A big appliance group wants us to build a robot for them that vacuums and mops by itself and goes home to a dock that empties and refills it. They have the dock; we make the robot, 300,000 a year, under their name. Their buyers reopen the price every year, so it has to leave our gate at 190 euros or less, with room to come down. We mould plastics and assemble by hand. We have nothing beyond a bench drill for metal, so metal parts arrive finished, and nobody on the line should have to adjust anything.

In the home it must get under furniture with 100 mm of clearance, turn round in a 400 mm gap, find its way in the dark and cross a 35 mm door threshold. People complain about edges: it should sweep right into a square corner and leave no more than 10 mm unmopped along the skirting on at least one side. Wet mops mustn't touch carpet with 8 mm pile. It needs 20 kPa of suction, room for 300 ml of dust (call it 0.2 kg) and 50 ml of water, 0.25 m/s, and 40 minutes at full power. Keep it under 5 kg, since people carry it upstairs. The rating plate will say 14.4 V and 110 W, and IEC 60335-2-2 applies.

The dock fixes the back of the robot. Two charging contacts sit 90 mm apart and 64 mm above the floor, fed with about 20 V. Water goes in on the centre line, 40 mm up. Dust comes out 45 degrees round to the robot's left from the rear, between 27 and 58 mm up.

The designer's answer:

**1. What the house asks of it.** I take 4.53 kg plus 0.2 kg of dust, so 46 N, or 23 N a side. The worst cases are standing up to cross a threshold and dropping off one, which I take as twice the weight. The price rules out a motor for every movement.

**2. Turning in 400 mm.** The body is round, 350 mm across, with its drive wheels on the centre line and a caster ahead. A square front would reach corners by itself. To turn within 400 mm, though, with its front as far from the axle as its sides, its half width could be only 200/√2 = 141 mm, and the wheel wells already reach 158 mm from the middle.

**3. Seeing over the lid, yet passing under 100 mm.** A lidar works in the dark and sees all round, but needs a window above the lid. That makes the robot 111 mm high. A fixed turret under 100 mm would leave about 71 mm below the deck, too little for 70 mm wheels and their mudguards. So the turret sinks 22 mm, level with the bumper at 89 mm. Three cameras, a lamp and two line lasers look ahead.
- A conical spring lifts the turret and a lead screw pulls it down, so a hand can push it in without loading the screw.
- The spring acts 39 mm from the guide rod. Two bronze bushes spanning 33 mm keep it from jamming as long as friction stays below 33/(2 × 39) = 0.42.

**4. Crossing 35 mm.** A 70 mm wheel meets such a step at axle height and can't climb it. Even an 84 mm wheel, about the largest under the height limit, meets it 80 degrees round from its lowest point and would slip. So each wheel gets a 49.5 mm leg that turns about its axle, with a small belted wheel at its tip.
- At 55 degrees the tip wheels stand 18 mm ahead of the axle. The robot sits back on its raised mops and the caster rises about 43 mm.
- Lifting starts with a lever of 44 mm: 23 N × 0.044 m = 1.0 N m. The self-locking worm motor gives 0.25 N m through 68:12 teeth, 1.25 N m after losses.
- The legs are sintered steel, since they must hold an overhung pin in 5.5 mm of thickness.

**5. Driving.** A 370 motor drives each wheel through 51.6:1. At 4,500 rpm that is 87 rpm, or 0.32 m/s. The rated 0.42 N m pushes with 12 N at each tyre.
- The gear case is also the suspension arm. A spring gives it 30 mm of drop, and a rubber buffer under a beam carries the body.
- On landing, 46 N acts 20 mm beyond the nearer bearing. The 6 mm axle sees 46 × 20/21 = 44 MPa. That bearing carries about 100 N and the far one 54 N, so the larger 686 sits by the wheel and an MR106 at the far end.
- The last two gears are sintered bronze and steel. Case, frame and covers are PA6-GF30.

**6. Corners.** A square corner lies 175 × √2 = 247 mm from the centre. A brush of 75 mm radius with its head inside the body would reach about 232 mm. On a 48 mm arm it reaches 269 mm. A spring swings the arm out, so it gives way to furniture, and a small gear motor draws it in.

**7. Mopping to the skirting, but not the carpet.** Two 125 mm pads spin side by side. Fixed, they would leave 50 mm dry. The right one swings out about its own motor until its edge is 177.4 mm from the middle, past the bumper's 176 mm.
- With 10 N on a wet pad and friction of 0.5, spinning takes 10 × 0.5 × 0.043 = 0.22 N m; the drive gives 0.29.
- A lift motor for each pad would cost two more drives. Instead a pin in helical slots raises the pad 10.5 mm when its spindle turns back a quarter turn, while a friction ring holds the sleeve.
- The mop gears have the wheel drive's tooth sizes but are moulded, which is cheaper and keeps the tail light.

**8. Dust and air.** Two rollers, 32 mm across and 33 mm apart, turn toward each other. One has rubber vanes only, the other bristles too. A 385 motor drives both through 7.7:1 at about 1,200 rpm. Their head trails on two arms, floats on the floor and can be lifted 10 mm. A rubber bellows and a short duct lead the air from its middle to the bin. The filter and a bought 20 kPa fan follow. The fan's grille has 3 mm slots, because the bin comes out.

**9. Energy and balance.** Eight 18650 cells give 14.4 V × 6.4 Ah = 92 Wh. The pack lies 91 mm ahead of the axle to balance mops, fan and tank. The centre of mass comes out an estimated 9 mm ahead, so with the mops lifted the caster carries only about 3 N.

**10. Large mouldings without adjustment.** Two mouldings never shrink quite alike. The rear wall and top deck therefore each have one round locating hole, and their other locating holes are slots that point at it. Nothing else is adjusted either: the chassis aims the cameras, and the lifts, swings and legs find their own stops.

**Making**
- Lid, deck, rear wall and bumper: white PC-ABS. Bumper and rear wall need slides in the mould for their side openings.
- Chassis and bottom cover: PC-ABS V0, because they enclose the battery and the chassis carries the main board.
- Ducts and tank: ABS. Bin: clear PC, so the dust shows.
- Light gears and hubs: moulded acetal, with PA6 for the mops' second gears and the side arm's sector. Wheel hubs and arm pivots are reamed on the bench drill.
- Wheel and mop axles, headed pins and roller shafts: cold-headed steel, bought finished.
- Flaps, bellows and rollers: moulded or cut EPDM. Gaskets and bin seal: die-cut foam. Mop pads: sewn microfibre, entered as felt.
- Bought: motors, lidar, fan, pump, battery, filter, bearings and belts. Five lift and swing drives use one family of micro gear motor, and five gearboxes share one first gear.

**Assembly and service**
1. Build the wheel, roller, mop, side-brush and turret modules on the bench.
2. Fit sensors, guide rods, speaker and caster to the chassis.
3. Bring the roller head in from below, then the wheel modules from above.
4. Add fan, ducts, tank, pump, mops, side brush and turret.
5. Fit the main board and plug in the leads. Leads to moving modules hang in free bows; two hoses run from the pump to the mops.
6. Fit rear wall and deck with bumper. Plug the five leads of deck and bumper in through a hatch in the deck.
7. Insert the battery from below and screw on the bottom cover, which also traps the roller head's hinge pins.
8. Add rollers, guard, brush, mop holders, bin and lid. The rollers come out again once the guard is unlatched.

**Check against the brief**
- Under 100 mm: met, 89 mm with the turret down.
- 400 mm gap: met, 358 mm with arm and mop drawn in. The mop pads' rear edges reach 179 mm from the centre, 3 mm more than the bumper's rim; the side brush's rubber fingers reach 183 mm and bend, like its bristles.
- Dark rooms: to be tested, above all under low furniture, where the sunk lidar is blind and the cameras and line lasers must do.
- 35 mm threshold: the caster clears it by 8 mm. The tip wheels meet the riser before the main tyres, so the legs must swing on behind the axle. They lift the tyres at most 49.5 + 12 - 35 = 26.5 mm, and grip must do the rest; the full climb is to be tested, and the legs lengthened if it fails.
- Square corner: met, 269 mm against 247.
- 10 mm at the skirting: met in reach on the right. Holding the robot within 10 mm of the wall is to be tested.
- 8 mm carpet: missed when it climbs a threshold from carpet, sitting back on its wet mops; a skid must carry the tail, and isn't in the model yet. Otherwise to be tested. The 10.5 mm lift leaves 2.5 mm while the robot stands level, but the tail drops if the drive wheels sink deeper than the lightly loaded caster. At 2 mm deeper the pads touch, and then the lift must grow.
- Dust: met as volume, about 340 ml ahead of the filter. Only about 200 ml of it lies below the inlet, so filling it right up is to be tested; if the inlet chokes, the bin must deepen. Water: met, about 65 ml.
- 20 kPa: met as the fan's rating, but missed if everything runs at its rating, since the robot is held to 110 W. The brushed motors then draw 37.5/0.6 = 62.5 W, which leaves the fan 42.5 of its 75 W, or about 20 × (42.5/75)^(2/3) = 14 kPa. Suction at the rollers is to be tested, with the whole robot held to 110 W.
- 0.25 m/s: met, 0.32.
- 40 minutes: met, because the robot is held to the plate's 110 W: a new pack's 92 Wh then lasts 92/110 of an hour, or 50 minutes. Without that limit it would miss by about a minute. The ratings of what runs while it cleans add up to 117.5 W, but 37.5 W of that is the brushed motors' shaft power. At 60 % efficiency the total would be 142 W, and 92 Wh would last 39 minutes. At 110 W the 40 minutes take 73 Wh, so a pack that has lost a fifth only just manages them; its life must be agreed with its maker.
- 110 W: met by the controller. Everything at its rating would take 117.5 W even before the motors' losses, so the controller measures the pack's current and voltage and slows the fan through its speed input whenever the total would pass 110 W. All but the fan takes 62.5 + 5 = 67.5 W, so slowing the fan is enough. Fan, pump and electronics take 80 W, so the fan falls below its 20 kPa rating once the brushed motors draw more than 30 W; their real draw must be measured and, if it is higher, brought down to that.
- 5 kg: met on paper, 4.53 kg, or 4.8 kg with dust and water; the bought parts must be weighed to confirm it.
- 14.4 V: met, 4 × 3.6 V. Dock: met, contacts 90 mm apart and 64 mm up with a charger for 20 V, water on the centre line at 40 mm, dust 45 degrees left of the rear at 27 to 58 mm.
- IEC 60335-2-2: to be tested. Of the mouldings only the chassis and the cover under the battery are a V0 grade, which costs more; plain ABS would leave the battery's underside without one. Before release we must work out from the standard which mouldings beside motors and wiring need it too; the model doesn't have that yet.
- 190 euros: not costed; prices for parts and moulds, and the hours of assembly, must show it and the room to come down. Mop lifting by reversal, spring returns, shared gears and one motor family serve it.

**Weak spots still open**
- The turret spring gives 2.1 N at the top against an estimated 0.9 N of weight, so dirt on the rods could stop it rising. It needs a stronger spring.
- Tyres may touch their mudguards on hard landings. The buffer's give must be worked out and the 2 mm gap widened to suit.
- The deck's farthest screw may pull its post an estimated 0.75 mm aside. The screw holes and their seats must become slots too.

design.py (build123d, millimetres) builds the pieces and their assembly, and ends with product, the parts list, where each made piece names the folder of its shop programs. Its other words: bodies: what moves as one, the first standing still; joins: how the copies of a body hold; joints: a tree, each at 0 in the pose drawn; stops: copies that meet at the end of a range; couples: gears, screws, belts and cables; followers: pushed along until they touch; rolls: how it runs on the floor; springs: their two ends; cables: drawn only; order: each copy with the way it comes from, and how far; show: about six seconds of the product at work; along: threaded on before the wire is fixed; slings: cloth or cord fast to two bodies; bends: pressed aside as the other moves; limbs: a latch, tab or flap that bends as part of its piece; yearly: how many are made in a year; spec: the ratings, loads, sizes and flows of such a product; drives: what moves each axis; tools: tool points with their payload. Part 1 of 5:

FILE: design.py
"""Robot vacuum and mop with a sinking lidar turret, climbing legs, twin rollers and a side brush on a swinging arm.

It drives toward -y; its right side is -x. A bearing is an angle about z from straight ahead, positive to the left.
"""

import math
from collections import defaultdict

from build123d import *


def polar(r, angle, at=(0, 0)):
    return at[0] + r * math.cos(math.radians(angle)), at[1] + r * math.sin(math.radians(angle))


def heading(a, b):
    return math.degrees(math.atan2(b[1] - a[1], b[0] - a[0]))


def meet(a, to_a, b, to_b):
    """The point at those distances from a and b, on the right of the way from a to b."""
    d = math.dist(a, b)
    return polar(to_a, heading(a, b) - math.degrees(math.acos((to_a**2 + d**2 - to_b**2) / (2 * to_a * d))), a)


def both(*points):
    """The points and their images on the right side."""
    return [(side * x, y) for x, y in points for side in (1, -1)]


# Mouldings and screws
WALL, SKIN = 2, 2.5
DRAFT, TALL_DRAFT = 1, 0.6
SHUT_DRAFT = 3  # where steel shuts on steel
PILOT, CLEAR = 2.3, 3.2  # for tapping screws 2.9
SMALL_PILOT, SMALL_CLEAR = 1.7, 2.5  # for tapping screws 2.2
GROOVE_W = 0.75  # for DIN 6799 clips 4 and 5
GLUE = 0.06  # a hole is so much larger than what is glued in
PRESS = 0.04  # a hole is so much smaller than the pin that is pressed in
LEAD_IN, CUP_H = 0.4, 8  # chamfer of a seat; height of the bosses that locate the ducts

# Body
BODY_R, INNER_R, LID_R, LID_BLEND = 175, 172.5, 165, [(164, -5), (176, 17)]
SKIN_Z, FLOOR_Z, DECK_Z, LID_Z, TOP_Z, BUMPER_Z = 21.5, 24, 82.5, 85.5, 88.5, 89
BELLY_Z, BELLY_R, BELLY_RIM_R, BELLY_Y = 11.5, 138, 158, -68.5
POST_Z, LEDGE_Z, HANGER_Z = 80, 77.5, 79
REAR_POSTS = both((146, 74), (58, 153))
WALL_POST, POST_HOLE, POST_PLAY = REAR_POSTS[2], 6.8, 0.6  # this one locates the rear wall; the others stand in slots, with this play each way
FLOOR_POSTS, BAY_POST = [(112, -82), (80, -130), *both((131, 51))], (-52, -98)
DECK_POSTS = [*REAR_POSTS, *FLOOR_POSTS, BAY_POST]
DECK_RIBS = [both((22, -146)), both((40, -38))]
MAGNETS = both((140, -52), (96, 128))
BELLY_SCREWS = [(-30, -119), (66, -134), (96, -92)]
HATCH, HATCH_W, HATCH_L = (71, -104), 52, 26  # in the deck, over the sockets of the leads that come with it

# Bumper and windows
BUMPER_END, BUMP, LIP_R, LIP_Z, LIP_BEARINGS = -1.5, 3, 175.8, 25.5, [(-85.5, -62), (-28, 85.5)]
HANGERS, BUMP_BEARING, WASHER_T = both((35, -155), (141, -72)), 55, 0.8  # it gives way up to this bearing on each side
BUMPER_SPRING, BUMPER_SPRING_L, BUMPER_SENSOR = (106, -96), 16, (127, -81)
NOTCH_BEARING, NOTCH_W, NOTCH_TOP_W, NOTCH_Z, NOTCH_RIM = -45, 84, 76.5, 39, 2.7
BEZEL_W, BEZEL_Z0, BEZEL_Z1, BEZEL_R = 138, 26.5, 72.5, 8
RECESS_X0, RECESS_X1, RECESS_Z0, RECESS_Z1 = 34, 61, 30, 69.5
RECESS_FLOOR, RECESS_BLENDS = [(33, -172), (36, -164), (42, -156), (49, -152.5), (62, -162)], (30, 20, 4)
PANE_W, PANE_Y, PANE_T = 62, -167.5, 1.5
LASER, LASER_Z = (55.5, -157.25), 50
CAMERA_Y, LAMP_Z, LENS_Z, LENS_PITCH = -162.5, 58, 44, 10.3
LENSES, LENS_D, LAMP_W = [(k * LENS_PITCH, LENS_Z) for k in (-1, 0, 1)], 8, 7.6
CAMERA_FEET, CAMERA_SCREWS, CAMERA_BOARD_Y, MASK_X = both((21, -157)), both((18, 58)), -155.5, 28
SIDE_Y, SIDE_W, SIDE_Z0, SIDE_Z1, WALL_SENSOR_X = 37.5, 15, 37, 62.5, 164.8
VENT_Y0, VENT_Y1, VENT_Z, VENT_PITCH, VENTS = 41, 75, 55, 4, 5
STRIP_W, STRIP_Z, STRIP_H, CONTACT_X, REFILL_Z = 116, 64, 18, 45, 40
FLAP_X0, FLAP_X1, FLAP_Z0, FLAP_Z1, FLAP_W, FLAP_ANGLE = 112, 132, 27, 58, 26, -44.8

# Turret
TURRET, TURRET_LIFT, TURRET_Z = (0, -94.5), 22, 111
CAP_D, CAP_H, BAND_D, WELL_D, TRIM_D, COLLAR_Z = 66, 10.5, 56, 71, 62, 87
TURRET_RODS, TURRET_SCREW, LIDAR_LEAD = [(30.5, -119.5), (-17, -132)], (39, -132.5), (0, -19)

# Gears: (module, teeth)
SHIFT = 0.3
MOTOR_PINION, FIRST_WHEEL, PINION, SECOND_WHEEL, OUTPUT_WHEEL = (0.5, 14), (0.5, 50), (0.8, 12), (0.8, 40), (0.8, 52)
ROLLER_WHEEL, LEG_SECTOR, SWING_SECTOR = (0.8, 26), (0.8, 68), (0.8, 50)
MOP_GEAR_TOP = 10  # the mops' gears lie on the case's floor, with their gate marks on top, clear of the cover
SWING_RATIO = SWING_SECTOR[1] / PINION[1]


def apart(a, b):
    return a[0] * (a[1] + b[1]) / 2


# Gearbox of the wheels and mops: x runs from the output to the motor, z from the floor to the cover
SECOND_X = apart(PINION, OUTPUT_WHEEL)
FIRST_X = SECOND_X + apart(PINION, SECOND_WHEEL)
MOTOR_X = FIRST_X + apart(MOTOR_PINION, FIRST_WHEEL)
BOX_H, BOX_R, NOSE_R = 10.5, 24.4, 14
BOX_EARS, MOP_EARS = [(54, 17), (54, -17), (-26, 0)], [polar(26, 105), polar(26, 255), (MOTOR_X + 15.6, 0)]
BOX_PINS, PIN_Z0, PIN_L = [(FIRST_X, 0), (SECOND_X, 0)], -1.3, 14  # the gears' pins are shut in between floor and cover
SHAFT_D, SHAFT_TOP, SHAFT_L, GEAR_PIN_Z, DRIVE_PIN_Z, CLIP_Z = 6, 13.5, 46, 7.5, -26.5, -29
CAN_D, CAN_L, CAN_SCREWS = 24.4, 30.8, 17  # 370 motor
CAN_HOLES = [(0, CAN_SCREWS / 2), (0, -CAN_SCREWS / 2)]

# Wheels and legs: x runs back from the axle, y up, z outward from the gearbox's floor
WHEEL_D, WHEEL_W, TRACK, RIM_D = 70, 17, 234, 60
CASE_X, TRAIN_ANGLE = 142, 153
WHEEL_Z = TRACK / 2 + WHEEL_W / 2 - CASE_X
PIVOT, DROP_ANGLE, FRAME_Z = (-67, 9), 27.5, -37
ANCHOR, SPRING_Z, PIVOT_BORE, HUB_BORE, TIP_BORE = (40, 15), -12.5, 5.08, 6.05, 4.08
HOOK_W, SPRING_ENDS = 1.4, (3.4, 4.1)  # width of the seats of the spring's hooks; its coil ends so far from the stop post and the anchor
HOOK_Z0, HOOK_Z1 = SPRING_Z - HOOK_W / 2, SPRING_Z + HOOK_W / 2
PIVOT_EAR_W, PIVOT_EAR_H = 13.5, 7  # the channel that joins the gearbox to its pivot
PEDESTAL_W, PEDESTAL_Z, PEDESTAL_PEG, PEDESTAL_PLAY = 8, -30.7, -34, 0.15  # under the frame's pivot boss: width, z of its face and its peg, and play in the peg's slot
WELL_X, DROP_SENSOR = 158, (-4.5, 35)  # y and z on the well's wall: the gear cover passes it after 25 degrees of the drop
BEAM_X, BEAM_Y, BEAM_W, BEAM_T, BEAM_POST_X = -18, 39, 16, 3.4, 162.5  # the beam over the gearbox, which carries the robot on a buffer
BUFFER_D, BUFFER_H, BUFFER_Z, JOURNAL_D, JOURNAL_PLAY = 11, 5.5, 4.5, 17, 0.25
STOP_POST = polar(math.hypot(*BOX_EARS[1]), TRAIN_ANGLE + math.degrees(math.atan2(BOX_EARS[1][1], BOX_EARS[1][0])))
FRAME_FEET = [(-72, -43.5, -49, 0), (43, -31, -24, 3)]  # x, z of the screw and of the peg, and height over the floor
CROSS_RIB_X0, CROSS_RIB_Y, CROSS_RIB_Z, ARCH_Z = -107.3, -78, 45, 33.5  # the chassis's rib ahead of the frames, which arches over the roller head's arms
PEG_PLAY = 0.5  # of the rear peg, each way along the frame
LEG_L, LEG_ANGLE, LEG_SWING, LEG_MOTOR_ANGLE, LEG_Z, LEG_T = 49.5, 194, 110, 70, -8.5, 5.5
LEG_MOTOR, LEG_PEG_R = polar(apart(PINION, LEG_SECTOR), LEG_MOTOR_ANGLE), 17.5
TIP_D, TIP_W, TIP_RIM_D, HUB_TEETH, TIP_TEETH, BELT_PITCH, BELT_W = 24, 12, 17, 40, 14, 2, 6

# Caster
CASTER, CASTER_D, CASTER_W, TRAIL, FORK_D, FORK_Z0, FORK_Z = (0, -134), 26, 13, 6.5, 38, 6, 30
DOME_D, DOME_Z, STEM_Z = 42, 31, 42

# Rollers
ROLLER_Y, ROLLER_D, ROLLER_PITCH, ROLLER_X0, ROLLER_X1, BRUSH_LIFT = -29, 32, 33, -76, 85, 10
HOOD_X, HOOD_R, HOOD_Z0, GUARD_Z = 86, 19.5, 4.5, 2.5
OUTLET_W, OUTLET_Y0, OUTLET_Y1, NECK_Z, DUCT_Z = 52, -26, -6, 38.5, 55
HOOD_RIM, NOSE_Z = ROLLER_PITCH / 2 + HOOD_R + 0.3, BELLY_Z + WALL
LATCH_XS, DUCT_SCREWS = (-48, 48), both((36, -16))
TRUNNION, TRUNNION_D, HEAD_ARMS, HEAD_ARM_T, HEAD_EARS = (-116, 18.7), 5, (-67, 83.6), 4, (-72, 66)  # the head trails from this y and z
HEAD_FLOAT, LIFTER_TRAVEL = (-1.08, 6.6), (-2.5, 15)  # the rollers can sink 1.6 and rise 10
ROLLER_SCREW, LIFTER_Z, LIFT_FORK_Z = (78, 15.5), 28.5, 32.5
LIFT_FORK_SCREWS = [(ROLLER_SCREW[0] + side * 3.5, 2.5) for side in (1, -1)]
LIP_STUDS = [((ROLLER_X0 + ROLLER_X1) / 2 + 25 * k, 31.3) for k in range(-3, 4)]
ROLLER_GEARS, ROLLER_MOTOR, ROLLER_EARS = both((ROLLER_PITCH / 2, 0)), (0.5, 34.5), [(-24.5, 26), (32, 17), (0, -5)]  # in the roller gearbox
IDLER_STEP = apart(ROLLER_WHEEL, ROLLER_WHEEL)
IDLERS = both((IDLER_STEP / 2, math.sqrt(IDLER_STEP**2 - (ROLLER_PITCH - IDLER_STEP) ** 2 / 4)))
ROLLER_FIRST = meet(IDLERS[0], apart(PINION, ROLLER_WHEEL) + SHIFT * PINION[0], ROLLER_MOTOR, apart(MOTOR_PINION, FIRST_WHEEL))
PIN_PLAY = 0.15  # of the outer gear pins in the cover's slots, each way

# Lift drives
PLATE_HOLES, PLATE_T, PLATE_Z, ROLLER_PLATE_Z, SPIGOT_D = 22, 1.5, 50.5, 52, 4
TURRET_ROD, LONG_ROD, SHORT_ROD, ROD_TOP, ROD_SEAT, ROD_PRESS = 65, 60, 50, DECK_Z + 1.5, 5, 0.03
ROD_PLAY = 0.3  # of the rods in the deck's slots, each way
TURRET_FLOOR_Z, TURRET_GUIDE_L, GUIDE_BUSH_D, GUIDE_BUSH_L = DECK_Z - 4, 33, 7, 4
ROD_D, NUT_D, NUT_H, NUT_Z, LEAD, N20_SCREWS = 4, 7, 3, 41.5, 0.7, both((4.5, 0))

# Side brush
BRUSH, ARM_ANGLE, ARM_SWING = (-135.5, -139), 20, 63
BRUSH_STEP = apart(MOTOR_PINION, FIRST_WHEEL)
ARM_L = 3 * BRUSH_STEP
ARM_PIVOT = polar(ARM_L, ARM_ANGLE, BRUSH)
ARM_Z0, ARM_Z1, HEAD_Z, HEAD_R, ROOT_R, ARM_TAPER = 23, 37, 14, 17.5, 18.5, 9
HUB_D, HUB_Z, FINGER_R, BRUSH_R, BRUSH_PHASE, PAD_BEARING = 31, 8, 29, 75, 70, -30
COLLAR_D, CARRIAGE_Z, SWING_ANGLE, BUSH_Z, KEY_Z = 29, 55, -10, 16.1, 10.3
LUG_ANGLE, LUG_H = 20, 2.7  # of the lugs that end the side arm's and the mop's swing
SIDE_MOTOR = polar(apart(PINION, SWING_SECTOR), SWING_ANGLE, ARM_PIVOT)
SIDE_RODS, SIDE_SCREW = [(-54, -119), (-76, -96)], (-41, -130)
SECTOR_KEY, SIDE_HOOK_R, SIDE_ANCHOR = -85, 13.5, (62, -18)  # the spring's pins, on the sector's key and on the carriage
STUD_D, STUD_L, STUD_HEAD, STUD_OUT, SIDE_SPRING_D, SWING_SPRING_D, SECTOR_Z = 3, 10, 5.2, 5.4, 6.5, 5, CARRIAGE_Z + 8
DOG_ANGLE, DOG_R, DOG_Z, DOG_H, SWING_SHAFT_L = 45, 4.02, 7.7, 1.8, 12

# Mops
MOP, MOP_ANGLE, MOP_SWING, PAD_D, PAD_T = (63, 98), 18, 49.5, 125, 5
MOP_PIVOT = polar(MOTOR_X, MOP_ANGLE - 90, MOP)
MOP_BOX_Z, MOP_LIFT, HELIX_TURN, SLEEVE_D, MOP_PLATE_Z = 64, 10.5, 90, 12, 54.5
MOP_MOTOR = -MOP_PIVOT[0], MOP_PIVOT[1] - apart(PINION, SWING_SECTOR)
MOP_SEAT_Z, MOP_EAR, MOP_LUG, NOZZLES = 58, 33, 122, [(43, 112), (-83, 74)]
MOP_PRESS, RING_H = 1, 5  # the pad can go so far below the floor, which then presses it
RING_Z, RING_D, GARTER_D, COLUMN_CAP_D, COLUMN_CAP_T = DRIVE_PIN_Z + 3, 14.6, 2, 20, 1.5
MOP_HOOK, MOP_ANCHOR = (MOTOR_X - 22, 0), (-138, 63)

# Bin, air and water
BIN_X, BIN_Y0, BIN_Y1, BIN_CORNER, BIN_Z = 60.5, 10, 83, (19, 34), 82.5
INLET_Z0, INLET_Z1, FAN_Z, FAN_D, FAN_Y, FAN_L, GRILLE_T = 59, 75, 52, 45, 87, 40, 1.5
SADDLE_YS, FAN_END, FAN_SCREWS = (FAN_Y + 3, FAN_Y + GRILLE_T + FAN_L - 3), 140.5, both((33.2, 94), (33.2, 119))
EXHAUST_X0, EXHAUST_X1, EXHAUST_Y, EXHAUST_Z = -104, -65, 128, 73
BIN_LATCH_Y, BIN_SEAL_H, BIN_MAGNET = 25, 3, (-50, 67)
DUST_WAY, DUST_W, DUST_Z = [(56.6, 60.5), (93, 81), (126, 129)], 24, 58
DUST_SCREWS = [(95, 63.7), (100.4, 119.6)]
TANK_X, TANK_Y0, TANK_Y1, TANK_Z, PUMP = 36, 142, 165.5, 75, (80, 135)
TANK_SCREWS, TANK_OUTLET = both((41, 158)), (147, 31)
PUMP_EARS, SPEAKER_EARS, SPEAKER_Z = [polar(15, a) for a in (135, 315)], [polar(18, a) for a in (55, 235)], FLOOR_Z + 5

# Electrics
BATTERY_X0, BATTERY_X1, BATTERY_Y0, BATTERY_Y1, BATTERY_Z0, BATTERY_Z1 = -61, 76, -110.5, -72, 13.5, 52
BOARD_Z, BOARD_T = 60, 1.6
BOARD_OUTLINE = [(-98, 6), (-98, -86), (-37, -86), (-32, -73), (-15, -60), (15, -60), (31, -74), (38, -86), (38, -112), (99, -112), (99, -50), (40, -50), (40, -33), (-42, -33), (-42, 6)]
BOARD_SCREWS = [(-94, -51), (-94, -8), (-44, -80), (45, -104), (72, -76), (95.5, -107)]
KEYS, SPEAKER, CARPET = [(-85, -19), (-85, -37)], (122, 72), (114, -101)
KEY_PEG = KEYS[0][0], (KEYS[0][1] + KEYS[1][1]) / 2
CLIFFS = both((42, -156), (149, -62))
PROCESSOR, MODULE_W, CHIP_T, SINK_W, SINK_L, SINK_H, ANTENNA = (-60, -44), 30, 3, 32, 24, 9, (-3, 37)
PLUG_H, BATTERY_PLUG, BATTERY_HOLE, BATTERY_PADS = 8, (56, 17.5), (56, -123), [(-38, -91), (53, -91)]
BAY_Z = BATTERY_Z1 + 0.5
SOCKETS = {  # what is plugged in: ways, x, y and angle; JST PH, XH for the battery and the fan, and Molex Micro-Latch for the camera
    "battery": (11, 66, -92, 0), "fan": (6, -46.5, -10, 90), "contacts": (2, -78.5, 2.5, 0), "dock": (3, -70, 2.5, 0), "mop swing": (5, -89, 2.5, 0),
    "right mop": (2, -94.5, -15.5, 90), "right leg": (5, -94.5, -25.7, 90), "right wheel": (6, -94.5, -39.9, 90),
    "right drop": (3, -94.5, -59, 90), "right cliff": (3, -94.5, -68.5, 90), "right front cliff": (3, -94.5, -78, 90),
    "side brush": (2, -86, -82.5, 0), "side swing": (5, -75.5, -82.5, 0), "side lift": (5, -62, -82.5, 0),
    "roller": (2, 44.8, -53.5, 0), "left mop": (2, 52.1, -53.5, 0), "pump": (2, 59.4, -53.5, 0), "speaker": (2, 66.7, -53.5, 0),
    "roller lift": (5, 77, -53.5, 0), "left drop": (3, 88.3, -53.5, 0),
    "left wheel": (6, 95.5, -64, 90), "left leg": (5, 95.5, -78.2, 90), "left cliff": (3, 95.5, -89.4, 90), "carpet": (3, 95.5, -98.6, 90),
    "lidar": (4, 41.5, -92.5, 90), "camera": (5, 55.5, -100.5, 0), "turret lift": (5, 69, -100.5, 0), "left front cliff": (3, 80.5, -100.5, 0),
    "left laser": (2, 53, -108.5, 0), "right laser": (2, 60.2, -108.5, 0), "wall": (3, 68.4, -108.5, 0), "left bumper": (3, 77.6, -108.5, 0), "right bumper": (3, 86.8, -108.5, 0),
}
POWER_SOCKETS, CAMERA_SOCKET = ("battery", "fan"), (5, 0, 66, 0)

ROUTES = {  # the points that each cable and hose is laid through
    "battery": [(65.5, -123.5, 49), (76.5, -118.5, 56.5), (87.5, -110.5, 73), (88, -103.5, 80)],
    "fan": [(-25.5, 133, 39.5), (-42, 133.5, 27.5), (-45.5, 115, 28), (-64, 46.5, 55), (-63.5, 43, 57), (-62.5, 8.5, 73.5), (-52.5, -3.5, 79.5)],
    "roller": [(45, -23, 67.5, "roller head")],
    "side brush": [(-93.5, -116.5, 69, "side swing"), (-88.5, -94.5, 77)],
    "mop swing": [(-100, 7, 64), (-99, 6.5, 72.5), (-92, 3.5, 74.5)],
    "side swing": [(-53, -127.5, 33, "side lift"), (-47.5, -116, 49), (-50, -113.5, 59)],
    "roller lift": [],
    "side lift": [(-36, -104.5, 65.5)],
    "turret lift": [(68, -108, 78)],
    "pump": [(91, 81.5, 78), (73.5, 44.5, 80), (64.5, -12.5, 79)],
    "lidar": [(1, -116.5, 74.5, "turret"), (17.5, -133.5, 58.5), (34.5, -141.5, 62.5), (49, -134, 70.5)],
    "camera": [(45, -137.5, 78.5)],
    "speaker": [(73.5, -21, 80)],
    "carpet": [(105, -101, 72.5), (100.5, -100, 74.5)],
    "dock": [(-49.5, 156, 65.5), (-44.5, 135, 77), (-39, 109, 57.5), (-60, 56, 55.5)],
    "wall": [(-149.5, -34.5, 79.5), (-135.5, -44, 80), (30, -68, 75.5)],
    "left wheel": [(100.5, -55, 80.5), (87.5, -44, 78), (84, -62.5, 80)],
    "left leg": [(139, -17.5, 71.5, "left suspension"), (138, -24.5, 72, "left suspension"), (136.5, -39.5, 80.5, "left suspension"), (132.5, -49.5, 77.5, "left suspension"), (125, -64.5, 80, "left suspension"), (102, -56.5, 77)],
    "left mop": [(93.5, 11, 42), (83.5, 5.5, 53.5)],
    "left front cliff": [(55, -135.5, 49)],
    "left cliff": [(119, -87.5, 61), (104, -89.5, 77)],
    "left drop": [(156, -10.5, 65.5), (151, -26, 72.5), (138, -31, 78.5), (118.5, -49.5, 80)],
    "left bumper": [(116, -75.5, 79.5)],
    "left laser": [(55, -138, 56.5, "bumper"), (53, -111.5, 75)],
    "right wheel": [(-102, -54, 80), (-96.5, -47, 80)],
    "right leg": [(-140, -15, 71.5, "right suspension"), (-137.5, -24.5, 72, "right suspension"), (-135.5, -38, 80.5, "right suspension"), (-133.5, -47.5, 77.5, "right suspension"), (-121, -62, 80, "right suspension"), (-95.5, -53.5, 78)],
    "right mop": [(-94.5, 28, 31), (-98.5, 26, 54)],
    "right front cliff": [(-48.5, -140.5, 43), (-53.5, -129, 67), (-78, -103.5, 78)],
    "right cliff": [(-117.5, -80.5, 67.5)],
    "right drop": [(-155.5, -12, 68), (-152, -23, 71), (-119.5, -45, 80.5)],
    "right bumper": [(-64, -59.5, 79.5), (66, -82, 76)],
    "right laser": [(-55.5, -143, 52, "bumper"), (-51.5, -150, 73), (-41.5, -149, 74), (43.5, -139, 76)],
    "antenna": [(-83.5, -25, 69.5), (-77.5, -23.5, 67.5)],
    "tank hose": [],
    "left contact": [(46.5, 158, 70), (-30.5, 144.5, 80.5), (-39.5, 132.5, 80), (-41, 108.5, 59), (-63.5, 37, 56), (-62.5, 23, 63.5), (-66, 9, 78.5)],
    "left hose": [(49.5, 139, 55.5), (51, 140.5, 30.5), (66, 132.5, 28.5), (69, 122, 39), (55, 113, 44.5)],
    "right contact": [(-54.5, 131, 76), (-47, 116.5, 57.5), (-62.5, 47.5, 60), (-63, 31, 66.5), (-75.5, 8, 78)],
    "right hose": [(31.5, 142, 79), (-3, 148.5, 79.5), (-33.5, 138.5, 79), (-37.5, 101.5, 60)],
}


# Sketches


def disc(d, *at):
    with BuildSketch() as s:
        with Locations(*(at or [(0, 0)])):
            Circle(d / 2)
    return s.sketch


def poly(points, r=0):
    area = sum(a[0] * b[1] - a[1] * b[0] for a, b in zip(points, [*points[1:], points[0]]))
    with BuildSketch() as s:
        Polygon(*(points if area > 0 else points[::-1]), align=None)
        if r:
            fillet(s.vertices(), r)
    return s.sketch


def rect(x0, x1, y0, y1, r=0):
    return poly([(x0, y0), (x1, y0), (x1, y1), (x0, y1)], r)


def oblong(w, h, r=0, at=(0, 0)):
    return rect(at[0] - w / 2, at[0] + w / 2, at[1] - h / 2, at[1] + h / 2, r)


def hexagon(flats):
    return poly([polar(flats / math.sqrt(3), 60 * k) for k in range(6)])


def hull(*circles):
    """The outline of a band round circles (centre, radius), which are listed anticlockwise."""
    pairs = list(zip(circles, [*circles[1:], circles[0]]))
    normals = [heading(a, b) - math.degrees(math.acos((r - q) / math.dist(a, b))) for (a, r), (b, q) in pairs]
    with BuildSketch() as s:
        with BuildLine():
            for k, ((a, r), (b, q)) in enumerate(pairs):
                start, sweep = normals[k - 1], (normals[k] - normals[k - 1]) % 360
                ThreePointArc(*(polar(r, start + sweep * t, a) for t in (0, 0.5, 1)))
                Line(polar(r, normals[k], a), polar(q, normals[k], b))
        make_face()
    return s.sketch


def slot(a, b, w):
    return hull((a, w / 2), (b, w / 2))


def aimed_slot(w, at, datum, play):
    """A slot that points at the datum, the one round hole of its pattern: two mouldings shrink apart along it."""
    return slot(*(polar(side * play, heading(at, datum), at) for side in (1, -1)), w)


def bar(a, b, w):
    across = heading(a, b) + 90
    return poly([polar(w / 2, across, a), polar(-w / 2, across, a), polar(-w / 2, across, b), polar(w / 2, across, b)])


def band(r0, r1, a0, a1, at=(0, 0), round_ends=False):
    """A piece of a ring, from angle a0 to a1."""
    with BuildSketch() as s:
        with BuildLine():
            for r in (r0, r1):
                ThreePointArc(*(polar(r, a, at) for a in (a0, (a0 + a1) / 2, a1)))
            for a, out in ((a0, -90), (a1, 90)):
                if round_ends:
                    ThreePointArc(polar(r0, a, at), polar((r1 - r0) / 2, a + out, polar((r0 + r1) / 2, a, at)), polar(r1, a, at))
                else:
                    Line(polar(r0, a, at), polar(r1, a, at))
        make_face()
    return s.sketch


def merged(sketches):
    return Sketch() + list(sketches)


def around(sketch, count, start=0):
    return merged(Rot(Z=start + 360 * k / count) * sketch for k in range(count))


def teeth(gear, shift=0, first=0, count=None):
    """Involute teeth at 20 degrees, the first at that angle; with count, a sector of so many."""
    module, z = gear
    pressure, pitch = math.radians(20), module * z / 2
    base, tip, root = pitch * math.cos(pressure), pitch + module * (1 + shift), pitch - module * (1.25 - shift)
    foot, backlash = max(base, root), 0.1

    def half(r):
        roll = math.acos(base / r)
        return math.degrees((math.pi / 2 + 2 * shift * math.tan(pressure) - backlash) / z + math.tan(pressure) - pressure - math.tan(roll) + roll)

    rise = [(r, half(r)) for r in (foot, (foot + tip) / 2, tip)]
    angles, edges = [first + 360 * k / z for k in range(count or z)], []
    for a in angles:
        up, down = [polar(r, a - h) for r, h in rise], [polar(r, a + h) for r, h in rise[::-1]]
        left, right = polar(root, a - half(foot)), polar(root, a + half(foot))
        edges += [Edge.make_line(left, up[0])] if root < foot else []
        edges += [Edge.make_three_point_arc(*up), Edge.make_line(up[2], down[0]), Edge.make_three_point_arc(*down)]
        edges += [Edge.make_line(down[2], right)] if root < foot else []
        edges.append(Edge.make_line(right, (0, 0) if count and a == angles[-1] else polar(root, a + 360 / z - half(foot))))
    edges += [Edge.make_line((0, 0), polar(root, first - half(foot)))] if count else []
    return Sketch([Face(Wire(edges))])


def wheel_teeth(gear):
    """A wheel with a gap on the x axis, where its pinion has a tooth."""
    return teeth(gear, -SHIFT, 180 / gear[1])


def sector(gear, pinion_at, swing):
    """The teeth that a pinion at that angle meets while the sector turns through swing."""
    step = 360 / gear[1]
    count = math.ceil(abs(swing) / step) + 4
    return teeth(gear, -SHIFT, pinion_at - step * (1.5 if swing < 0 else count - 2.5), count)


def pulley_d(count):
    return count * BELT_PITCH / math.pi - 0.5


def pulley(count):
    """A pulley for a round-tooth belt of pitch 2 (GT2)."""
    return disc(pulley_d(count)) - disc(1.1, *(polar(pulley_d(count) / 2 - 0.2, 360 * k / count) for k in range(count)))


def d_shaft(play=0):
    """The micro gear motors' shaft: 3 across, 2.5 over the flat."""
    return disc(3 + play) - rect(-2, 2, 1 + play / 2, 2)


# Features


def facing(bearing):
    """An upright plane through the middle, whose z points outward at that bearing and whose y is the height."""
    return Plane((0, 0, 0), x_dir=(*polar(1, bearing), 0), z_dir=(*polar(1, bearing - 90), 0))


FRONT, REAR, LEFT, RIGHT = facing(0), facing(180), facing(90), facing(-90)


def prism(sketch, z0, z1, draft=None, on=Plane.XY):
    """The sketch at z0, extruded to z1. Over more than 3 it narrows by the mould's draft."""
    if draft is None:
        draft = 0 if abs(z1 - z0) <= 3 else DRAFT if abs(z1 - z0) <= 20 else TALL_DRAFT
    way, solids = on.z_dir * (z1 - z0), []
    for face in (on.offset(z0) * sketch).faces():
        solid = Solid.extrude(face, way)
        if draft:
            walls = [f for f in solid.faces() if abs(f.normal_at().dot(on.z_dir)) < 0.5]
            solid = solid.draft(walls, Plane(on.offset(z0).origin, z_dir=way), draft)
        solids.append(solid)
    return Part() + solids


def spun(profile, at=(0, 0)):
    """The profile (radius, height) revolved about an upright axis."""
    return Pos(*at) * (Part() + Solid.revolve((Plane.XZ * poly(profile)).face(), 360, Axis.Z))


def drum(r):
    """The body's drafted cylinder that has this radius at the skin's lower edge."""
    return spun([(0, -20), (drum_r(r, -20), -20), (drum_r(r, 120), 120), (0, 120)])


def drum_r(r, z):
    return r - (z - SKIN_Z) * math.tan(math.radians(TALL_DRAFT))


def cut(solid):
    add(solid, mode=Mode.SUBTRACT)


def pad(sketch, z0, z1, draft=None, on=Plane.XY):
    add(prism(sketch, z0, z1, draft, on))


def pocket(sketch, z0, z1, draft=None, on=Plane.XY):
    """Its mouth is at z0."""
    cut(prism(sketch, z0, z1, draft, on))


def hole(d, z0, z1, *at, on=Plane.XY):
    pocket(disc(d, *at), z0, z1, 0, on)


def bore(d, z0, z1, *at, on=Plane.XY):
    """A drafted hole that has this diameter at its far end, z1."""
    pocket(disc(d + 2 * abs(z1 - z0) * math.tan(math.radians(TALL_DRAFT)), *at), z0, z1, TALL_DRAFT, on)


def lead_in(d, z0, z1, *at, draft=0):
    """A seat with a chamfer at its mouth, z0; d is its diameter halfway down."""
    lean = abs(z1 - z0) / 2 * math.tan(math.radians(draft))
    for p in at or [(0, 0)]:
        cut(spun([(0, z0), (d / 2 + lean + LEAD_IN, z0), (d / 2 + lean, z0 + math.copysign(LEAD_IN, z1 - z0)), (d / 2 - lean, z1), (0, z1)], p))


def slot_seat(w, z0, z1, at, datum, play):
    """An aimed slot with a chamfer at its mouth, z0."""
    mouth = prism(aimed_slot(w + 2 * LEAD_IN, at, datum, play), z0, z0 + math.copysign(LEAD_IN, z1 - z0), 45)
    cut(mouth + prism(aimed_slot(w, at, datum, play), z0, z1, 0))


def rod(d, z0, z1, *at, on=Plane.XY):
    pad(disc(d, *at), z0, z1, 0, on)


def boss(d, z0, z1, *at):
    pad(disc(d, *at), z0, z1)


def turned(profile, *at):
    add([spun(profile, p) for p in at or [(0, 0)]])


def post(z0, z1, *at, d=8.5, under=SKIN_Z):
    """A tall screw boss, cored from below."""
    boss(d + (z1 - z0) / 50, z0, z1, *at)
    bore(d - 4, under, z1 - 12, *at)
    bore(PILOT - 0.1, z1, z1 - 10, *at)


def peg(d, z0, z1, *at):
    """A pilot with a chamfered end."""
    turned([(0, z0), (d / 2, z0), (d / 2, z1 - LEAD_IN), (d / 2 - LEAD_IN, z1), (0, z1)], *at)


def cups(*at):
    """Ears that go over bosses of the chassis and are screwed from above."""
    boss(10, FLOOR_Z, FLOOR_Z + CUP_H + WALL, *at)
    pocket(disc(6.7, *at), FLOOR_Z, FLOOR_Z + CUP_H)
    hole(CLEAR, FLOOR_Z + CUP_H + WALL, FLOOR_Z + CUP_H, *at)


def moved(points, to):
    return [(x + to[0], y + to[1]) for x, y in points]


def spring_hook(z0, top, way, *at):
    """Posts that hang from z0, each with a lip on that side in y; the lip is moulded through a window from top."""
    low = POST_Z - 6
    boss(4, z0, low, *at)
    pad(merged(rect(x - 1.2, x + 1.2, y, y + way * 3.4) for x, y in at), low, low + 1.2)
    pocket(merged(rect(x - 1.5, x + 1.5, y + way * 1.2, y + way * 3.7) for x, y in at), top, low + 1.2)


def keep(solid):
    add(solid, mode=Mode.INTERSECT)


# Skin


def make_lid():
    (x0, y0), (x1, y1) = LID_BLEND
    with BuildSketch() as plan:  # it narrows to the bumper in an S
        add(disc(2 * LID_R) + (disc(2 * drum_r(BODY_R, LID_Z)) & poly([(-x0, y0), (x0, y0), (x1, y1), (x1, 200), (-x1, 200), (-x1, y1)])))
        fillet([v for v in plan.vertices() if y0 < v.Y < y1 and abs(v.Y) > 0.01], 12)
    with BuildPart() as lid:
        pad(plan.sketch, LID_Z, TOP_Z)
        pocket(disc(WELL_D, TURRET), TOP_Z, LID_Z)
        fillet(lid.faces().sort_by(Axis.Z)[-1].edges(), 1)
        boss(9, LID_Z, DECK_Z, *MAGNETS)
        hole(6 + GLUE, DECK_Z, DECK_Z + 2, *MAGNETS)
    return lid.part


def bin_outline(grow=0):
    x, y0, y1, (dx, dy) = BIN_X + grow, BIN_Y0 - grow, BIN_Y1 + grow, BIN_CORNER
    dx, dy = dx + 0.43 * grow, dy + 0.77 * grow
    return poly([(-x, y0), (x, y0), (x, y1 - dy), (x - dx, y1), (dx - x, y1), (-x, y1 - dy)], max(5 + grow, 0.5))


def duct_outline(grow=0):
    return rect(-OUTLET_W / 2 - 4 - grow, OUTLET_W / 2 + 4 + grow, OUTLET_Y0 - 4 - grow, BIN_Y0 - 2.7 + grow, 4 + grow)


def sensor_seats(*at):
    return merged(oblong(10 - 2 * PRESS, 6 - 2 * PRESS, 1, p) for p in at)


def bumper_sensor(side):
    """Where a bumper sensor stands; it looks along its -y, at a flag of the bumper."""
    return Pos(side * BUMPER_SENSOR[0], BUMPER_SENSOR[1]) * Rot(Z=side * BUMP_BEARING)


def hatch_outline(grow=0):
    return oblong(HATCH_W + 2 * grow, HATCH_L + 2 * grow, 4 + grow, HATCH)


def make_top_deck():
    posts, spring_x, spring_y = DECK_POSTS, *BUMPER_SPRING
    (main_rod, second_rod), seat_z = TURRET_RODS, ROD_TOP + 0.3
    with BuildPart() as deck:
        pad(disc(2 * LID_R - 1) + (disc(2 * INNER_R - 2.4) & rect(-200, 200, 16, 200)), DECK_Z, LID_Z)
        pocket(disc(CAP_D + 1.5, TURRET) + bin_outline(0.5) + oblong(2 * BIN_X + 7, 16, 1, (0, BIN_LATCH_Y)), LID_Z, DECK_Z)
        pad(duct_outline() - duct_outline(-WALL), DECK_Z, POST_Z)  # closes the suction duct
        pad(band(CAP_D / 2 + 0.75, CAP_D / 2 + 2.75, -12, 232, TURRET), DECK_Z, DECK_Z - 9)  # the turret's well
        pad(merged(bar(*ends, 1.8) for ends in DECK_RIBS), DECK_Z, DECK_Z - 5)
        boss(10.5, DECK_Z, POST_Z, *posts, *DUCT_SCREWS)  # sunk seats keep the screws under the lid
        pocket(disc(6.5, *posts, *DUCT_SCREWS), LID_Z, DECK_Z - 0.1)
        hole(CLEAR, DECK_Z, POST_Z, *posts, *DUCT_SCREWS)
        boss(13.5, DECK_Z, DECK_Z - 3.5, *MAGNETS)
        pocket(disc(9.6, *MAGNETS), LID_Z, DECK_Z - 0.1)
        hole(6 + GLUE, DECK_Z, DECK_Z - 2.1, *MAGNETS)
        boss(5.5, DECK_Z, HANGER_Z - 0.2, *HANGERS)  # the bumper slides on these
        hole(SMALL_PILOT, HANGER_Z - 0.2, LID_Z, *HANGERS)
        spring_hook(DECK_Z, LID_Z, -1, *both((spring_x, spring_y - BUMPER_SPRING_L - 4)))
        pad(disc(16, *both(MOP_PIVOT)) - disc(12, *both(MOP_PIVOT)), DECK_Z, MOP_BOX_Z + BOX_H + WALL + 0.2)  # holds the mop gearboxes down
        for at, stop in zip(SIDE_RODS, (NUT_H + 1.5, WALL)):  # these steady the rods and stop the side carriage
            low = CARRIAGE_Z + stop + BRUSH_LIFT
            mouth = ROD_D + 0.1 + 2 * (seat_z - low) * math.tan(math.radians(TALL_DRAFT))
            pad(aimed_slot(8, at, main_rod, ROD_PLAY), DECK_Z, low)
            pocket(aimed_slot(mouth, at, main_rod, ROD_PLAY), low, seat_z, TALL_DRAFT)
        lead_in(ROD_D + 0.15, DECK_Z, seat_z, main_rod)  # the turret's main rod locates the deck; the other three stand in slots
        slot_seat(ROD_D + 0.15, DECK_Z, seat_z, second_rod, main_rod, ROD_PLAY)
        rod(3, DECK_Z, DECK_Z - WALL, KEY_PEG)
        pocket(disc(10.8, *KEYS) + [bumper_sensor(side) * sensor_seats((0, 0)) for side in (1, -1)], LID_Z, DECK_Z)
        pocket(hatch_outline(1.7), LID_Z, LID_Z - 1.2)
        pocket(hatch_outline(), LID_Z - 1.2, DECK_Z)
    return deck.part


def make_socket_cover():
    with BuildPart() as cover:
        pad(hatch_outline(1.5), LID_Z - 1.2, LID_Z - 0.1)
        pad(hatch_outline(0.15) - hatch_outline(-1.5), LID_Z - 1.2, DECK_Z - 0.5)  # it is squeezed into the hatch
    return cover.part


def rear_plan(inset, front):
    """The rear half of the skin; its ends step in behind the bumper."""
    x = INNER_R - BUMP - 0.7 - inset
    return (disc(2 * (BODY_R - inset)) & rect(-200, 200, 12, 200)) + poly([(x, front), (x, 4), (math.sqrt((BODY_R - inset) ** 2 - 144), 12), (-math.sqrt((BODY_R - inset) ** 2 - 144), 12), (-x, 4), (-x, front)])


def strip_outline(grow=0):
    return slot(*both(((STRIP_W - STRIP_H) / 2, STRIP_Z)), STRIP_H + 2 * grow)


def make_rear_wall():
    with BuildPart() as wall:
        pad(rear_plan(0, -5), SKIN_Z, LID_Z)
        pocket(rear_plan(SKIN, -6), SKIN_Z, POST_Z)
        pocket(rear_plan(SKIN + 0.5, -9), LID_Z, POST_Z)
        ledge = band(LID_R + 2, INNER_R, 8, 122) + band(LID_R + 2, INNER_R, 152, 172) + disc(15, *REAR_POSTS)  # the swinging mop passes in the gap
        pad(ledge & disc(2 * INNER_R), LEDGE_Z, POST_Z)
        hole(POST_HOLE, POST_Z, LEDGE_Z, WALL_POST)
        pocket(merged(aimed_slot(POST_HOLE, at, WALL_POST, POST_PLAY) for at in REAR_POSTS if at != WALL_POST), POST_Z, LEDGE_Z)
        vents = merged(slot((-VENT_Y0, z), (-VENT_Y1, z), 2.2) for z in range(VENT_Z, VENT_Z + VENTS * VENT_PITCH, VENT_PITCH))
        pocket(vents, BODY_R - 4, BODY_R - 23, TALL_DRAFT, RIGHT)
        exhaust = merged(slot((-EXHAUST_X1 + 3.5, z), (-EXHAUST_X0 - 3.5, z), 2.4) for z in range(28, 70, VENT_PITCH))
        pocket(exhaust, BODY_R - 11, BODY_R - 39, TALL_DRAFT, REAR)
        pocket(strip_outline(0.3) + disc(12.4, (0, REFILL_Z)), BODY_R + 1, BODY_R - 15, TALL_DRAFT, REAR)
        pocket(rect(-FLAP_X1 - 0.7, 0.7 - FLAP_X0, FLAP_Z0 - 0.7, FLAP_Z1 + 0.7, 3), 137, 108, TALL_DRAFT, REAR)  # the dust port
        pocket(rect(-20, 20, LID_R, BODY_R + 1), LID_Z, DECK_Z)  # for a finger under the lid
    return wall.part


def notch_outline(grow=0):
    low, high = NOTCH_W / 2 + grow, NOTCH_TOP_W / 2 + grow
    slope = (low - high) / (NOTCH_Z - SKIN_Z)
    return poly([(-low - 20 * slope, SKIN_Z - 20), (low + 20 * slope, SKIN_Z - 20), (high, NOTCH_Z + grow), (-high, NOTCH_Z + grow)], 5 + grow)


def bezel_outline(grow=0):
    return rect(-BEZEL_W / 2 - grow, BEZEL_W / 2 + grow, BEZEL_Z0 - grow, BEZEL_Z1 + grow, BEZEL_R + grow)


def side_outline(grow=0):
    return slot((SIDE_Y, SIDE_Z0 + SIDE_W / 2), (SIDE_Y, SIDE_Z1 - SIDE_W / 2), SIDE_W + 2 * grow)


def eye_outline(d):
    """What a hanger of this diameter sweeps in the bumper; the springs draw it back into the corner."""
    return merged(Pos(*p) * hull(((0, 0), d / 2), *((polar(BUMP, 270 + k * BUMP_BEARING), d / 2) for k in (-1, 0, 1))) for p in HANGERS)


def make_bumper():
    outer, inner, shelf_z = drum_r(BODY_R, BUMPER_Z), drum_r(INNER_R, POST_Z), DECK_Z - 0.3
    with BuildPart() as bumper:
        turned([(INNER_R, SKIN_Z), (BODY_R, SKIN_Z), (outer, BUMPER_Z - 0.6), (outer - 0.6, BUMPER_Z), (inner + 0.5, BUMPER_Z), (inner, shelf_z), (inner, POST_Z)])
        keep(prism(rect(-200, 200, -200, BUMPER_END), SKIN_Z, 100))
        lip = spun([(INNER_R + 1, SKIN_Z), (LIP_R, SKIN_Z), (LIP_R, LIP_Z - 1.5), (BODY_R - 0.2, LIP_Z), (INNER_R + 1, LIP_Z)])
        add(lip & prism(merged(band(LID_R, LIP_R + 5, a - 90, b - 90) for a, b in LIP_BEARINGS), SKIN_Z, LIP_Z + 1, 30))
        add(prism(notch_outline(NOTCH_RIM), 150, 180, 0, facing(NOTCH_BEARING)) & prism(disc(2 * LIP_R + 0.4), SKIN_Z, 60) - drum(INNER_R + 1))  # rim round the side arm's notch
        cut(prism(notch_outline(), 180, 150, 0, facing(NOTCH_BEARING)))
        eyes = eye_outline(11) + [bumper_sensor(side) * rect(-7, 7, -BUMP - 11, -BUMP - 4, 1) for side in (1, -1)]  # with flags before the sensors
        lugs = eyes + merged(bar((x, y), (x * 1.07, y * 1.07), 11) for x, y in HANGERS)
        lugs += merged(slot((x, y), (math.copysign(137, x), y), 9.6) for x, y in both(BUMPER_SPRING))
        pad(eyes, POST_Z, HANGER_Z)
        pad(band(LID_R - 2, inner + 1, 183.5, 356.5) + lugs, POST_Z, shelf_z)  # shelf under the lid's edge
        ribs = merged(rect(x - 0.75, x + 0.75, -200, 0) for x in range(-156, 157, 4))
        pad(ribs & band(LID_R + BUMP + 0.3, inner + 1, 190, 350), shelf_z, shelf_z + 1.2)
        pocket(eye_outline(5.6), shelf_z, HANGER_Z, 0)
        spring_hook(POST_Z, shelf_z, 1, *both(BUMPER_SPRING))
        pocket(bezel_outline(0.25), BODY_R + 1, BODY_R - 20, TALL_DRAFT, FRONT)
        pocket(side_outline(1.5), BODY_R - 1, BODY_R - 11, 8, RIGHT)
    return bumper.part


def make_bumper_washer():
    with BuildPart() as washer:
        pad(disc(13) - disc(SMALL_CLEAR), 0, WASHER_T)
    return washer.part


def curved(sketch, r0, r1, on):
    """What the sketch covers of the skin between two radii."""
    return prism(sketch, 100, 180, 0, on) & (drum(r1) - drum(r0))

def recess(side, grow=0):
    floor = [(RECESS_FLOOR[0][0] - 1, -180), *RECESS_FLOOR, (RECESS_FLOOR[-1][0] + 1, -180)]
    shifts = (-1, 0), (-1, 0.2), (-0.9, 0.5), (-0.6, 0.85), (0, 1.15), (1, 0.55), (1, 0)
    corners = [(side * (x + grow * dx), y + grow * dy) for (x, y), (dx, dy) in zip(floor, shifts)]
    with BuildSketch() as plan:
        add(poly(corners))
        for corner, r in zip(corners[2:], RECESS_BLENDS):
            fillet(plan.vertices().sort_by_distance((*corner, 0))[0], r + grow)
    mouth = rect(side * (RECESS_X0 - grow), side * (RECESS_X1 + grow), RECESS_Z0 - grow, RECESS_Z1 + grow, 4 + grow)
    return prism(mouth, BODY_R, 145, 2, FRONT) & prism(plan.sketch, 0, 100, 0)


def pane_outline(grow=0):
    return rect(-PANE_W / 2 - grow, PANE_W / 2 + grow, RECESS_Z0 - grow, RECESS_Z1 + grow, 8 + grow)


def make_bezel():
    lasers = both((LASER[0], LASER_Z))
    with BuildPart() as bezel:
        add(curved(bezel_outline(), INNER_R, BODY_R - 0.1, FRONT))
        add(curved(bezel_outline(2) - bezel_outline(-1.5), INNER_R - 1.4, INNER_R, FRONT))  # flange behind the bumper
        for pod in (recess(1, 1.6), recess(-1, 1.6), prism(pane_outline(0.8), BODY_R, -PANE_Y - 1.5, 8, FRONT)):
            add(pod & drum(INNER_R + 1))
        add(prism(disc(9, *lasers), 160, 146, on=FRONT))  # sockets for the line lasers
        for side in (1, -1):
            cut(recess(side))
        pocket(pane_outline(), BODY_R, -PANE_Y, 14, FRONT)
        pocket(pane_outline(-4), -PANE_Y, -PANE_Y - 2, on=FRONT)
        bore(6 + GLUE / 2, 146, 152, *lasers, on=FRONT)
        bore(4, 152, 165, *lasers, on=FRONT)
    return bezel.part


def make_front_pane():
    with BuildPart() as pane:
        pad(pane_outline(-2), -PANE_Y, PANE_T - PANE_Y, on=FRONT)
        pocket(slot(LENSES[0], LENSES[2], 11), PANE_T - PANE_Y, PANE_T - PANE_Y - 0.4, on=FRONT)
        pocket(disc(LENS_D + 0.1, *LENSES) + oblong(LAMP_W + 0.1, LAMP_W + 0.1, 0.95, (0, LAMP_Z)), PANE_T - PANE_Y, -PANE_Y, on=FRONT)
        hole(1, PANE_T - PANE_Y, -PANE_Y, (0, RECESS_Z1 - 4.6), on=FRONT)
    return pane.part


def make_lens_cover():
    with BuildPart() as cover:
        rod(LENS_D, 0, PANE_T)
        pocket(disc(LENS_D - 2.4), PANE_T, PANE_T - 0.5, 45)
    return cover.part


def make_lamp_diffuser():
    with BuildPart() as diffuser:
        pad(oblong(LAMP_W, LAMP_W, 0.9), 0, PANE_T)
    return diffuser.part


def make_laser_pane():
    with BuildPart() as pane:
        pad(oblong(10, 25, 3), 0, 1.2)
    return pane.part


def make_camera_mask():
    y = -CAMERA_Y
    with BuildPart() as mask:
        pad(rect(-MASK_X, MASK_X, FLOOR_Z, RECESS_Z1, 2), y - SKIN, y, on=FRONT)
        pocket(disc(7.3, *LENSES) + oblong(8, 8, 1, (0, LAMP_Z)), y, y - SKIN, on=FRONT)
        pad(disc(5.5, *CAMERA_SCREWS), y - SKIN, -CAMERA_BOARD_Y, on=FRONT)
        hole(SMALL_PILOT, -CAMERA_BOARD_Y, y - 1.2, *CAMERA_SCREWS, on=FRONT)
        pad(merged(rect(x - 3.3, x + 3.3, FLOOR_Z, FLOOR_Z + 10) for x, _ in CAMERA_FEET), y - SKIN, -CAMERA_FEET[0][1] - 3.3, on=FRONT)
        hole(PILOT, FLOOR_Z - 1, FLOOR_Z + 8.3, *CAMERA_FEET)
    return mask.part


def make_side_window():
    with BuildPart() as window:
        add(curved(side_outline(3), INNER_R - 1.5, INNER_R, RIGHT))
        add(curved(side_outline(), INNER_R, INNER_R + 0.3, RIGHT))
        pad(oblong(6, 12, 1, (SIDE_Y, LASER_Z)), WALL_SENSOR_X + 2.5, WALL_SENSOR_X, on=RIGHT)  # seat of the wall sensor
    return window.part


def contact_plane(side):
    bearing = 180 - side * math.degrees(math.asin(CONTACT_X / BODY_R))
    return Plane(facing(bearing).from_local_coords((0, STRIP_Z, BODY_R - 1.2)), facing(bearing).x_dir, facing(bearing).z_dir)


def contact_outline(grow=0):
    return slot((-3.5, 0), (3.5, 0), 11 + 2 * grow)


def make_rear_window():
    with BuildPart() as window:
        add(curved(strip_outline(), INNER_R, BODY_R, REAR))
        add(curved(strip_outline(2.5) - strip_outline(-1.5), INNER_R - 1.4, INNER_R, REAR))
        pad(oblong(14, 8, 1, (0, STRIP_Z)), INNER_R, INNER_R - 2.5, on=REAR)  # seat of the dock receiver
        for side in (1, -1):
            pocket(contact_outline(0.8), 2, 0, 17, contact_plane(side))
        hole(4, BODY_R, 160, *both((CONTACT_X, STRIP_Z)), on=REAR)  # for the contacts' leads
    return window.part


def make_charging_contact():
    with BuildPart() as contact:
        pad(contact_outline(), 0, 0.5)
    return contact.part


def make_dust_flap():
    with BuildPart() as flap:
        add(curved(rect(-FLAP_W / 2, FLAP_W / 2, FLAP_Z0, FLAP_Z1, 4), INNER_R, INNER_R + 2, REAR))
        add(curved(rect(4 - FLAP_W / 2, FLAP_W / 2 - 4, FLAP_Z1 - 2, FLAP_Z1 + 8, 1), INNER_R - 1, INNER_R, REAR))  # the tab that it hangs by
    return flap.part


def make_keypad():
    with BuildPart() as keypad:
        pad(slot(*KEYS, 16), DECK_Z, DECK_Z - 1)
        boss(10, DECK_Z, LID_Z - 0.3, *KEYS)
        hole(3 + GLUE, DECK_Z, DECK_Z - 1, KEY_PEG)
        boss(4, DECK_Z - 1, BOARD_Z + BOARD_T + 13.3, *KEYS)  # stems on the switches
    return keypad.part


# Turret


def from_turret(*points):
    return [(x - TURRET[0], y - TURRET[1]) for x, y in points]


def nut_holder_outline(grow=0):
    main, screw = from_turret(TURRET_RODS[0], TURRET_SCREW)
    return hull((screw, 5.5 + grow), (main, 4.4 + grow))


def make_turret_carriage():
    low, top, (main, second, screw) = TURRET_FLOOR_Z, DECK_Z - NUT_H, from_turret(*TURRET_RODS, TURRET_SCREW)
    foot = top - TURRET_GUIDE_L
    with BuildPart() as carriage:
        boss(CAP_D, low, COLLAR_Z)
        for end, w in ((main, 9), (second, 9)):
            pad(slot(polar(26, heading((0, 0), end)), end, w) - disc(CAP_D - 3), low, DECK_Z)
        pad(slot(main, screw, 11), low, top)
        pocket(nut_holder_outline(0.5), DECK_Z, top)
        boss(10.8, low, foot, main)  # the guide: the spring pushes 1.2 of its lengths away
        pad(slot(main, screw, 11), low, PLATE_Z + PLATE_T + 1.3 + TURRET_LIFT)  # lands on the motor's screws
        boss(8.4, low, low - 1.5)  # centres the spring
        pocket(disc(CAP_D - 4) - disc(49), low, COLLAR_Z - WALL)
        pad(disc(BAND_D - 3.4) - disc(BAND_D - 6), COLLAR_Z, COLLAR_Z + 1.5)  # centres the band
        pocket(disc(45), COLLAR_Z, low + WALL)
        lead_in(GUIDE_BUSH_D - PRESS, top, top - GUIDE_BUSH_L, main)
        lead_in(GUIDE_BUSH_D - PRESS, foot, foot + GUIDE_BUSH_L, main)
        bore(ROD_D + 1.4, top - GUIDE_BUSH_L, foot + GUIDE_BUSH_L, main)
        bore(ROD_D + 0.35, DECK_Z, low, second)
        bore(5, top, low - 4, screw)
        hole(2.3, low + WALL, low, *both((15, 0)))
        pocket(oblong(11, 5, 2, LIDAR_LEAD), low + WALL, low)  # for the lidar's lead
    return carriage.part


def make_nut_holder():
    """It pulls the turret down against its spring, and the rod keeps it from turning."""
    main, screw = from_turret(TURRET_RODS[0], TURRET_SCREW)
    with BuildPart() as holder:
        pad(nut_holder_outline(), DECK_Z - NUT_H, DECK_Z)
        lead_in(NUT_D - 2 * PRESS, DECK_Z, DECK_Z - NUT_H, screw)
        lead_in(ROD_D + 0.25, DECK_Z - NUT_H, DECK_Z, main)
    return holder.part


def make_turret_band():
    top = TURRET_Z - CAP_H + 2
    with BuildPart() as window:
        boss(BAND_D, COLLAR_Z, top)
        pocket(disc(BAND_D - 3.2), COLLAR_Z, top)
    return window.part


def make_turret_cap():
    r, low = CAP_D / 2, TURRET_Z - CAP_H
    with BuildPart() as cap:
        turned([(0, low), (r - 0.5, low), (r, low + 0.5), (r - 0.15, TURRET_Z - 1.4), (r - 1.4, TURRET_Z), (0, TURRET_Z)])
        pocket(disc(BAND_D + 0.1), low, low + 2)
        pocket(disc(BAND_D - 3), low + 2, TURRET_Z - SKIN)
        pocket(disc(CAP_D - 3.6) - disc(BAND_D + 3), low, TURRET_Z - 4)
        pocket(disc(TRIM_D + 0.2), TURRET_Z, TURRET_Z - 0.5)
        pocket(disc(1, *(polar(r - 0.1, 3 * k) for k in range(120))), TURRET_Z, TURRET_Z - 1.5)  # knurled edge
    return cap.part


def make_turret_trim():
    with BuildPart() as trim:
        pad(disc(TRIM_D) - disc(36.4) - disc(1.2, polar(28.5, 216)), 0, 0.5)  # with the microphone's hole
    return trim.part


def make_turret_centre():
    with BuildPart() as trim:
        rod(36, 0, 0.5)
    return trim.part


# Chassis


def plate_posts(at, angle=0):
    return [polar(side * PLATE_HOLES / 2, angle, at) for side in (1, -1)]


def bay_outline(grow=0):
    return rect(BATTERY_X0 - grow, BATTERY_X1 + grow, BATTERY_Y0 - grow, BATTERY_Y1 + grow, 2 + grow)


def saddle(y, z, half):
    """A wall across the fan from height z to its axis, with the seat of a rubber ring."""
    return prism(rect(-half, half, y - 1.25, y + 1.25), z, FAN_Z) - prism(disc(FAN_D + 3, (0, FAN_Z)), y - 2, y + 2, 0, REAR)


def beam_y(z):
    """The underside of the wheel frame's beam, which has draft."""
    return BEAM_Y + (z - FRAME_Z) * math.tan(math.radians(TALL_DRAFT))


def arm_slots(y0, y1):
    """Room for the roller head's arms."""
    return merged(rect(x - HEAD_ARM_T / 2 - 0.6, x + HEAD_ARM_T / 2 + 0.6, y0, y1) for x in HEAD_ARMS)
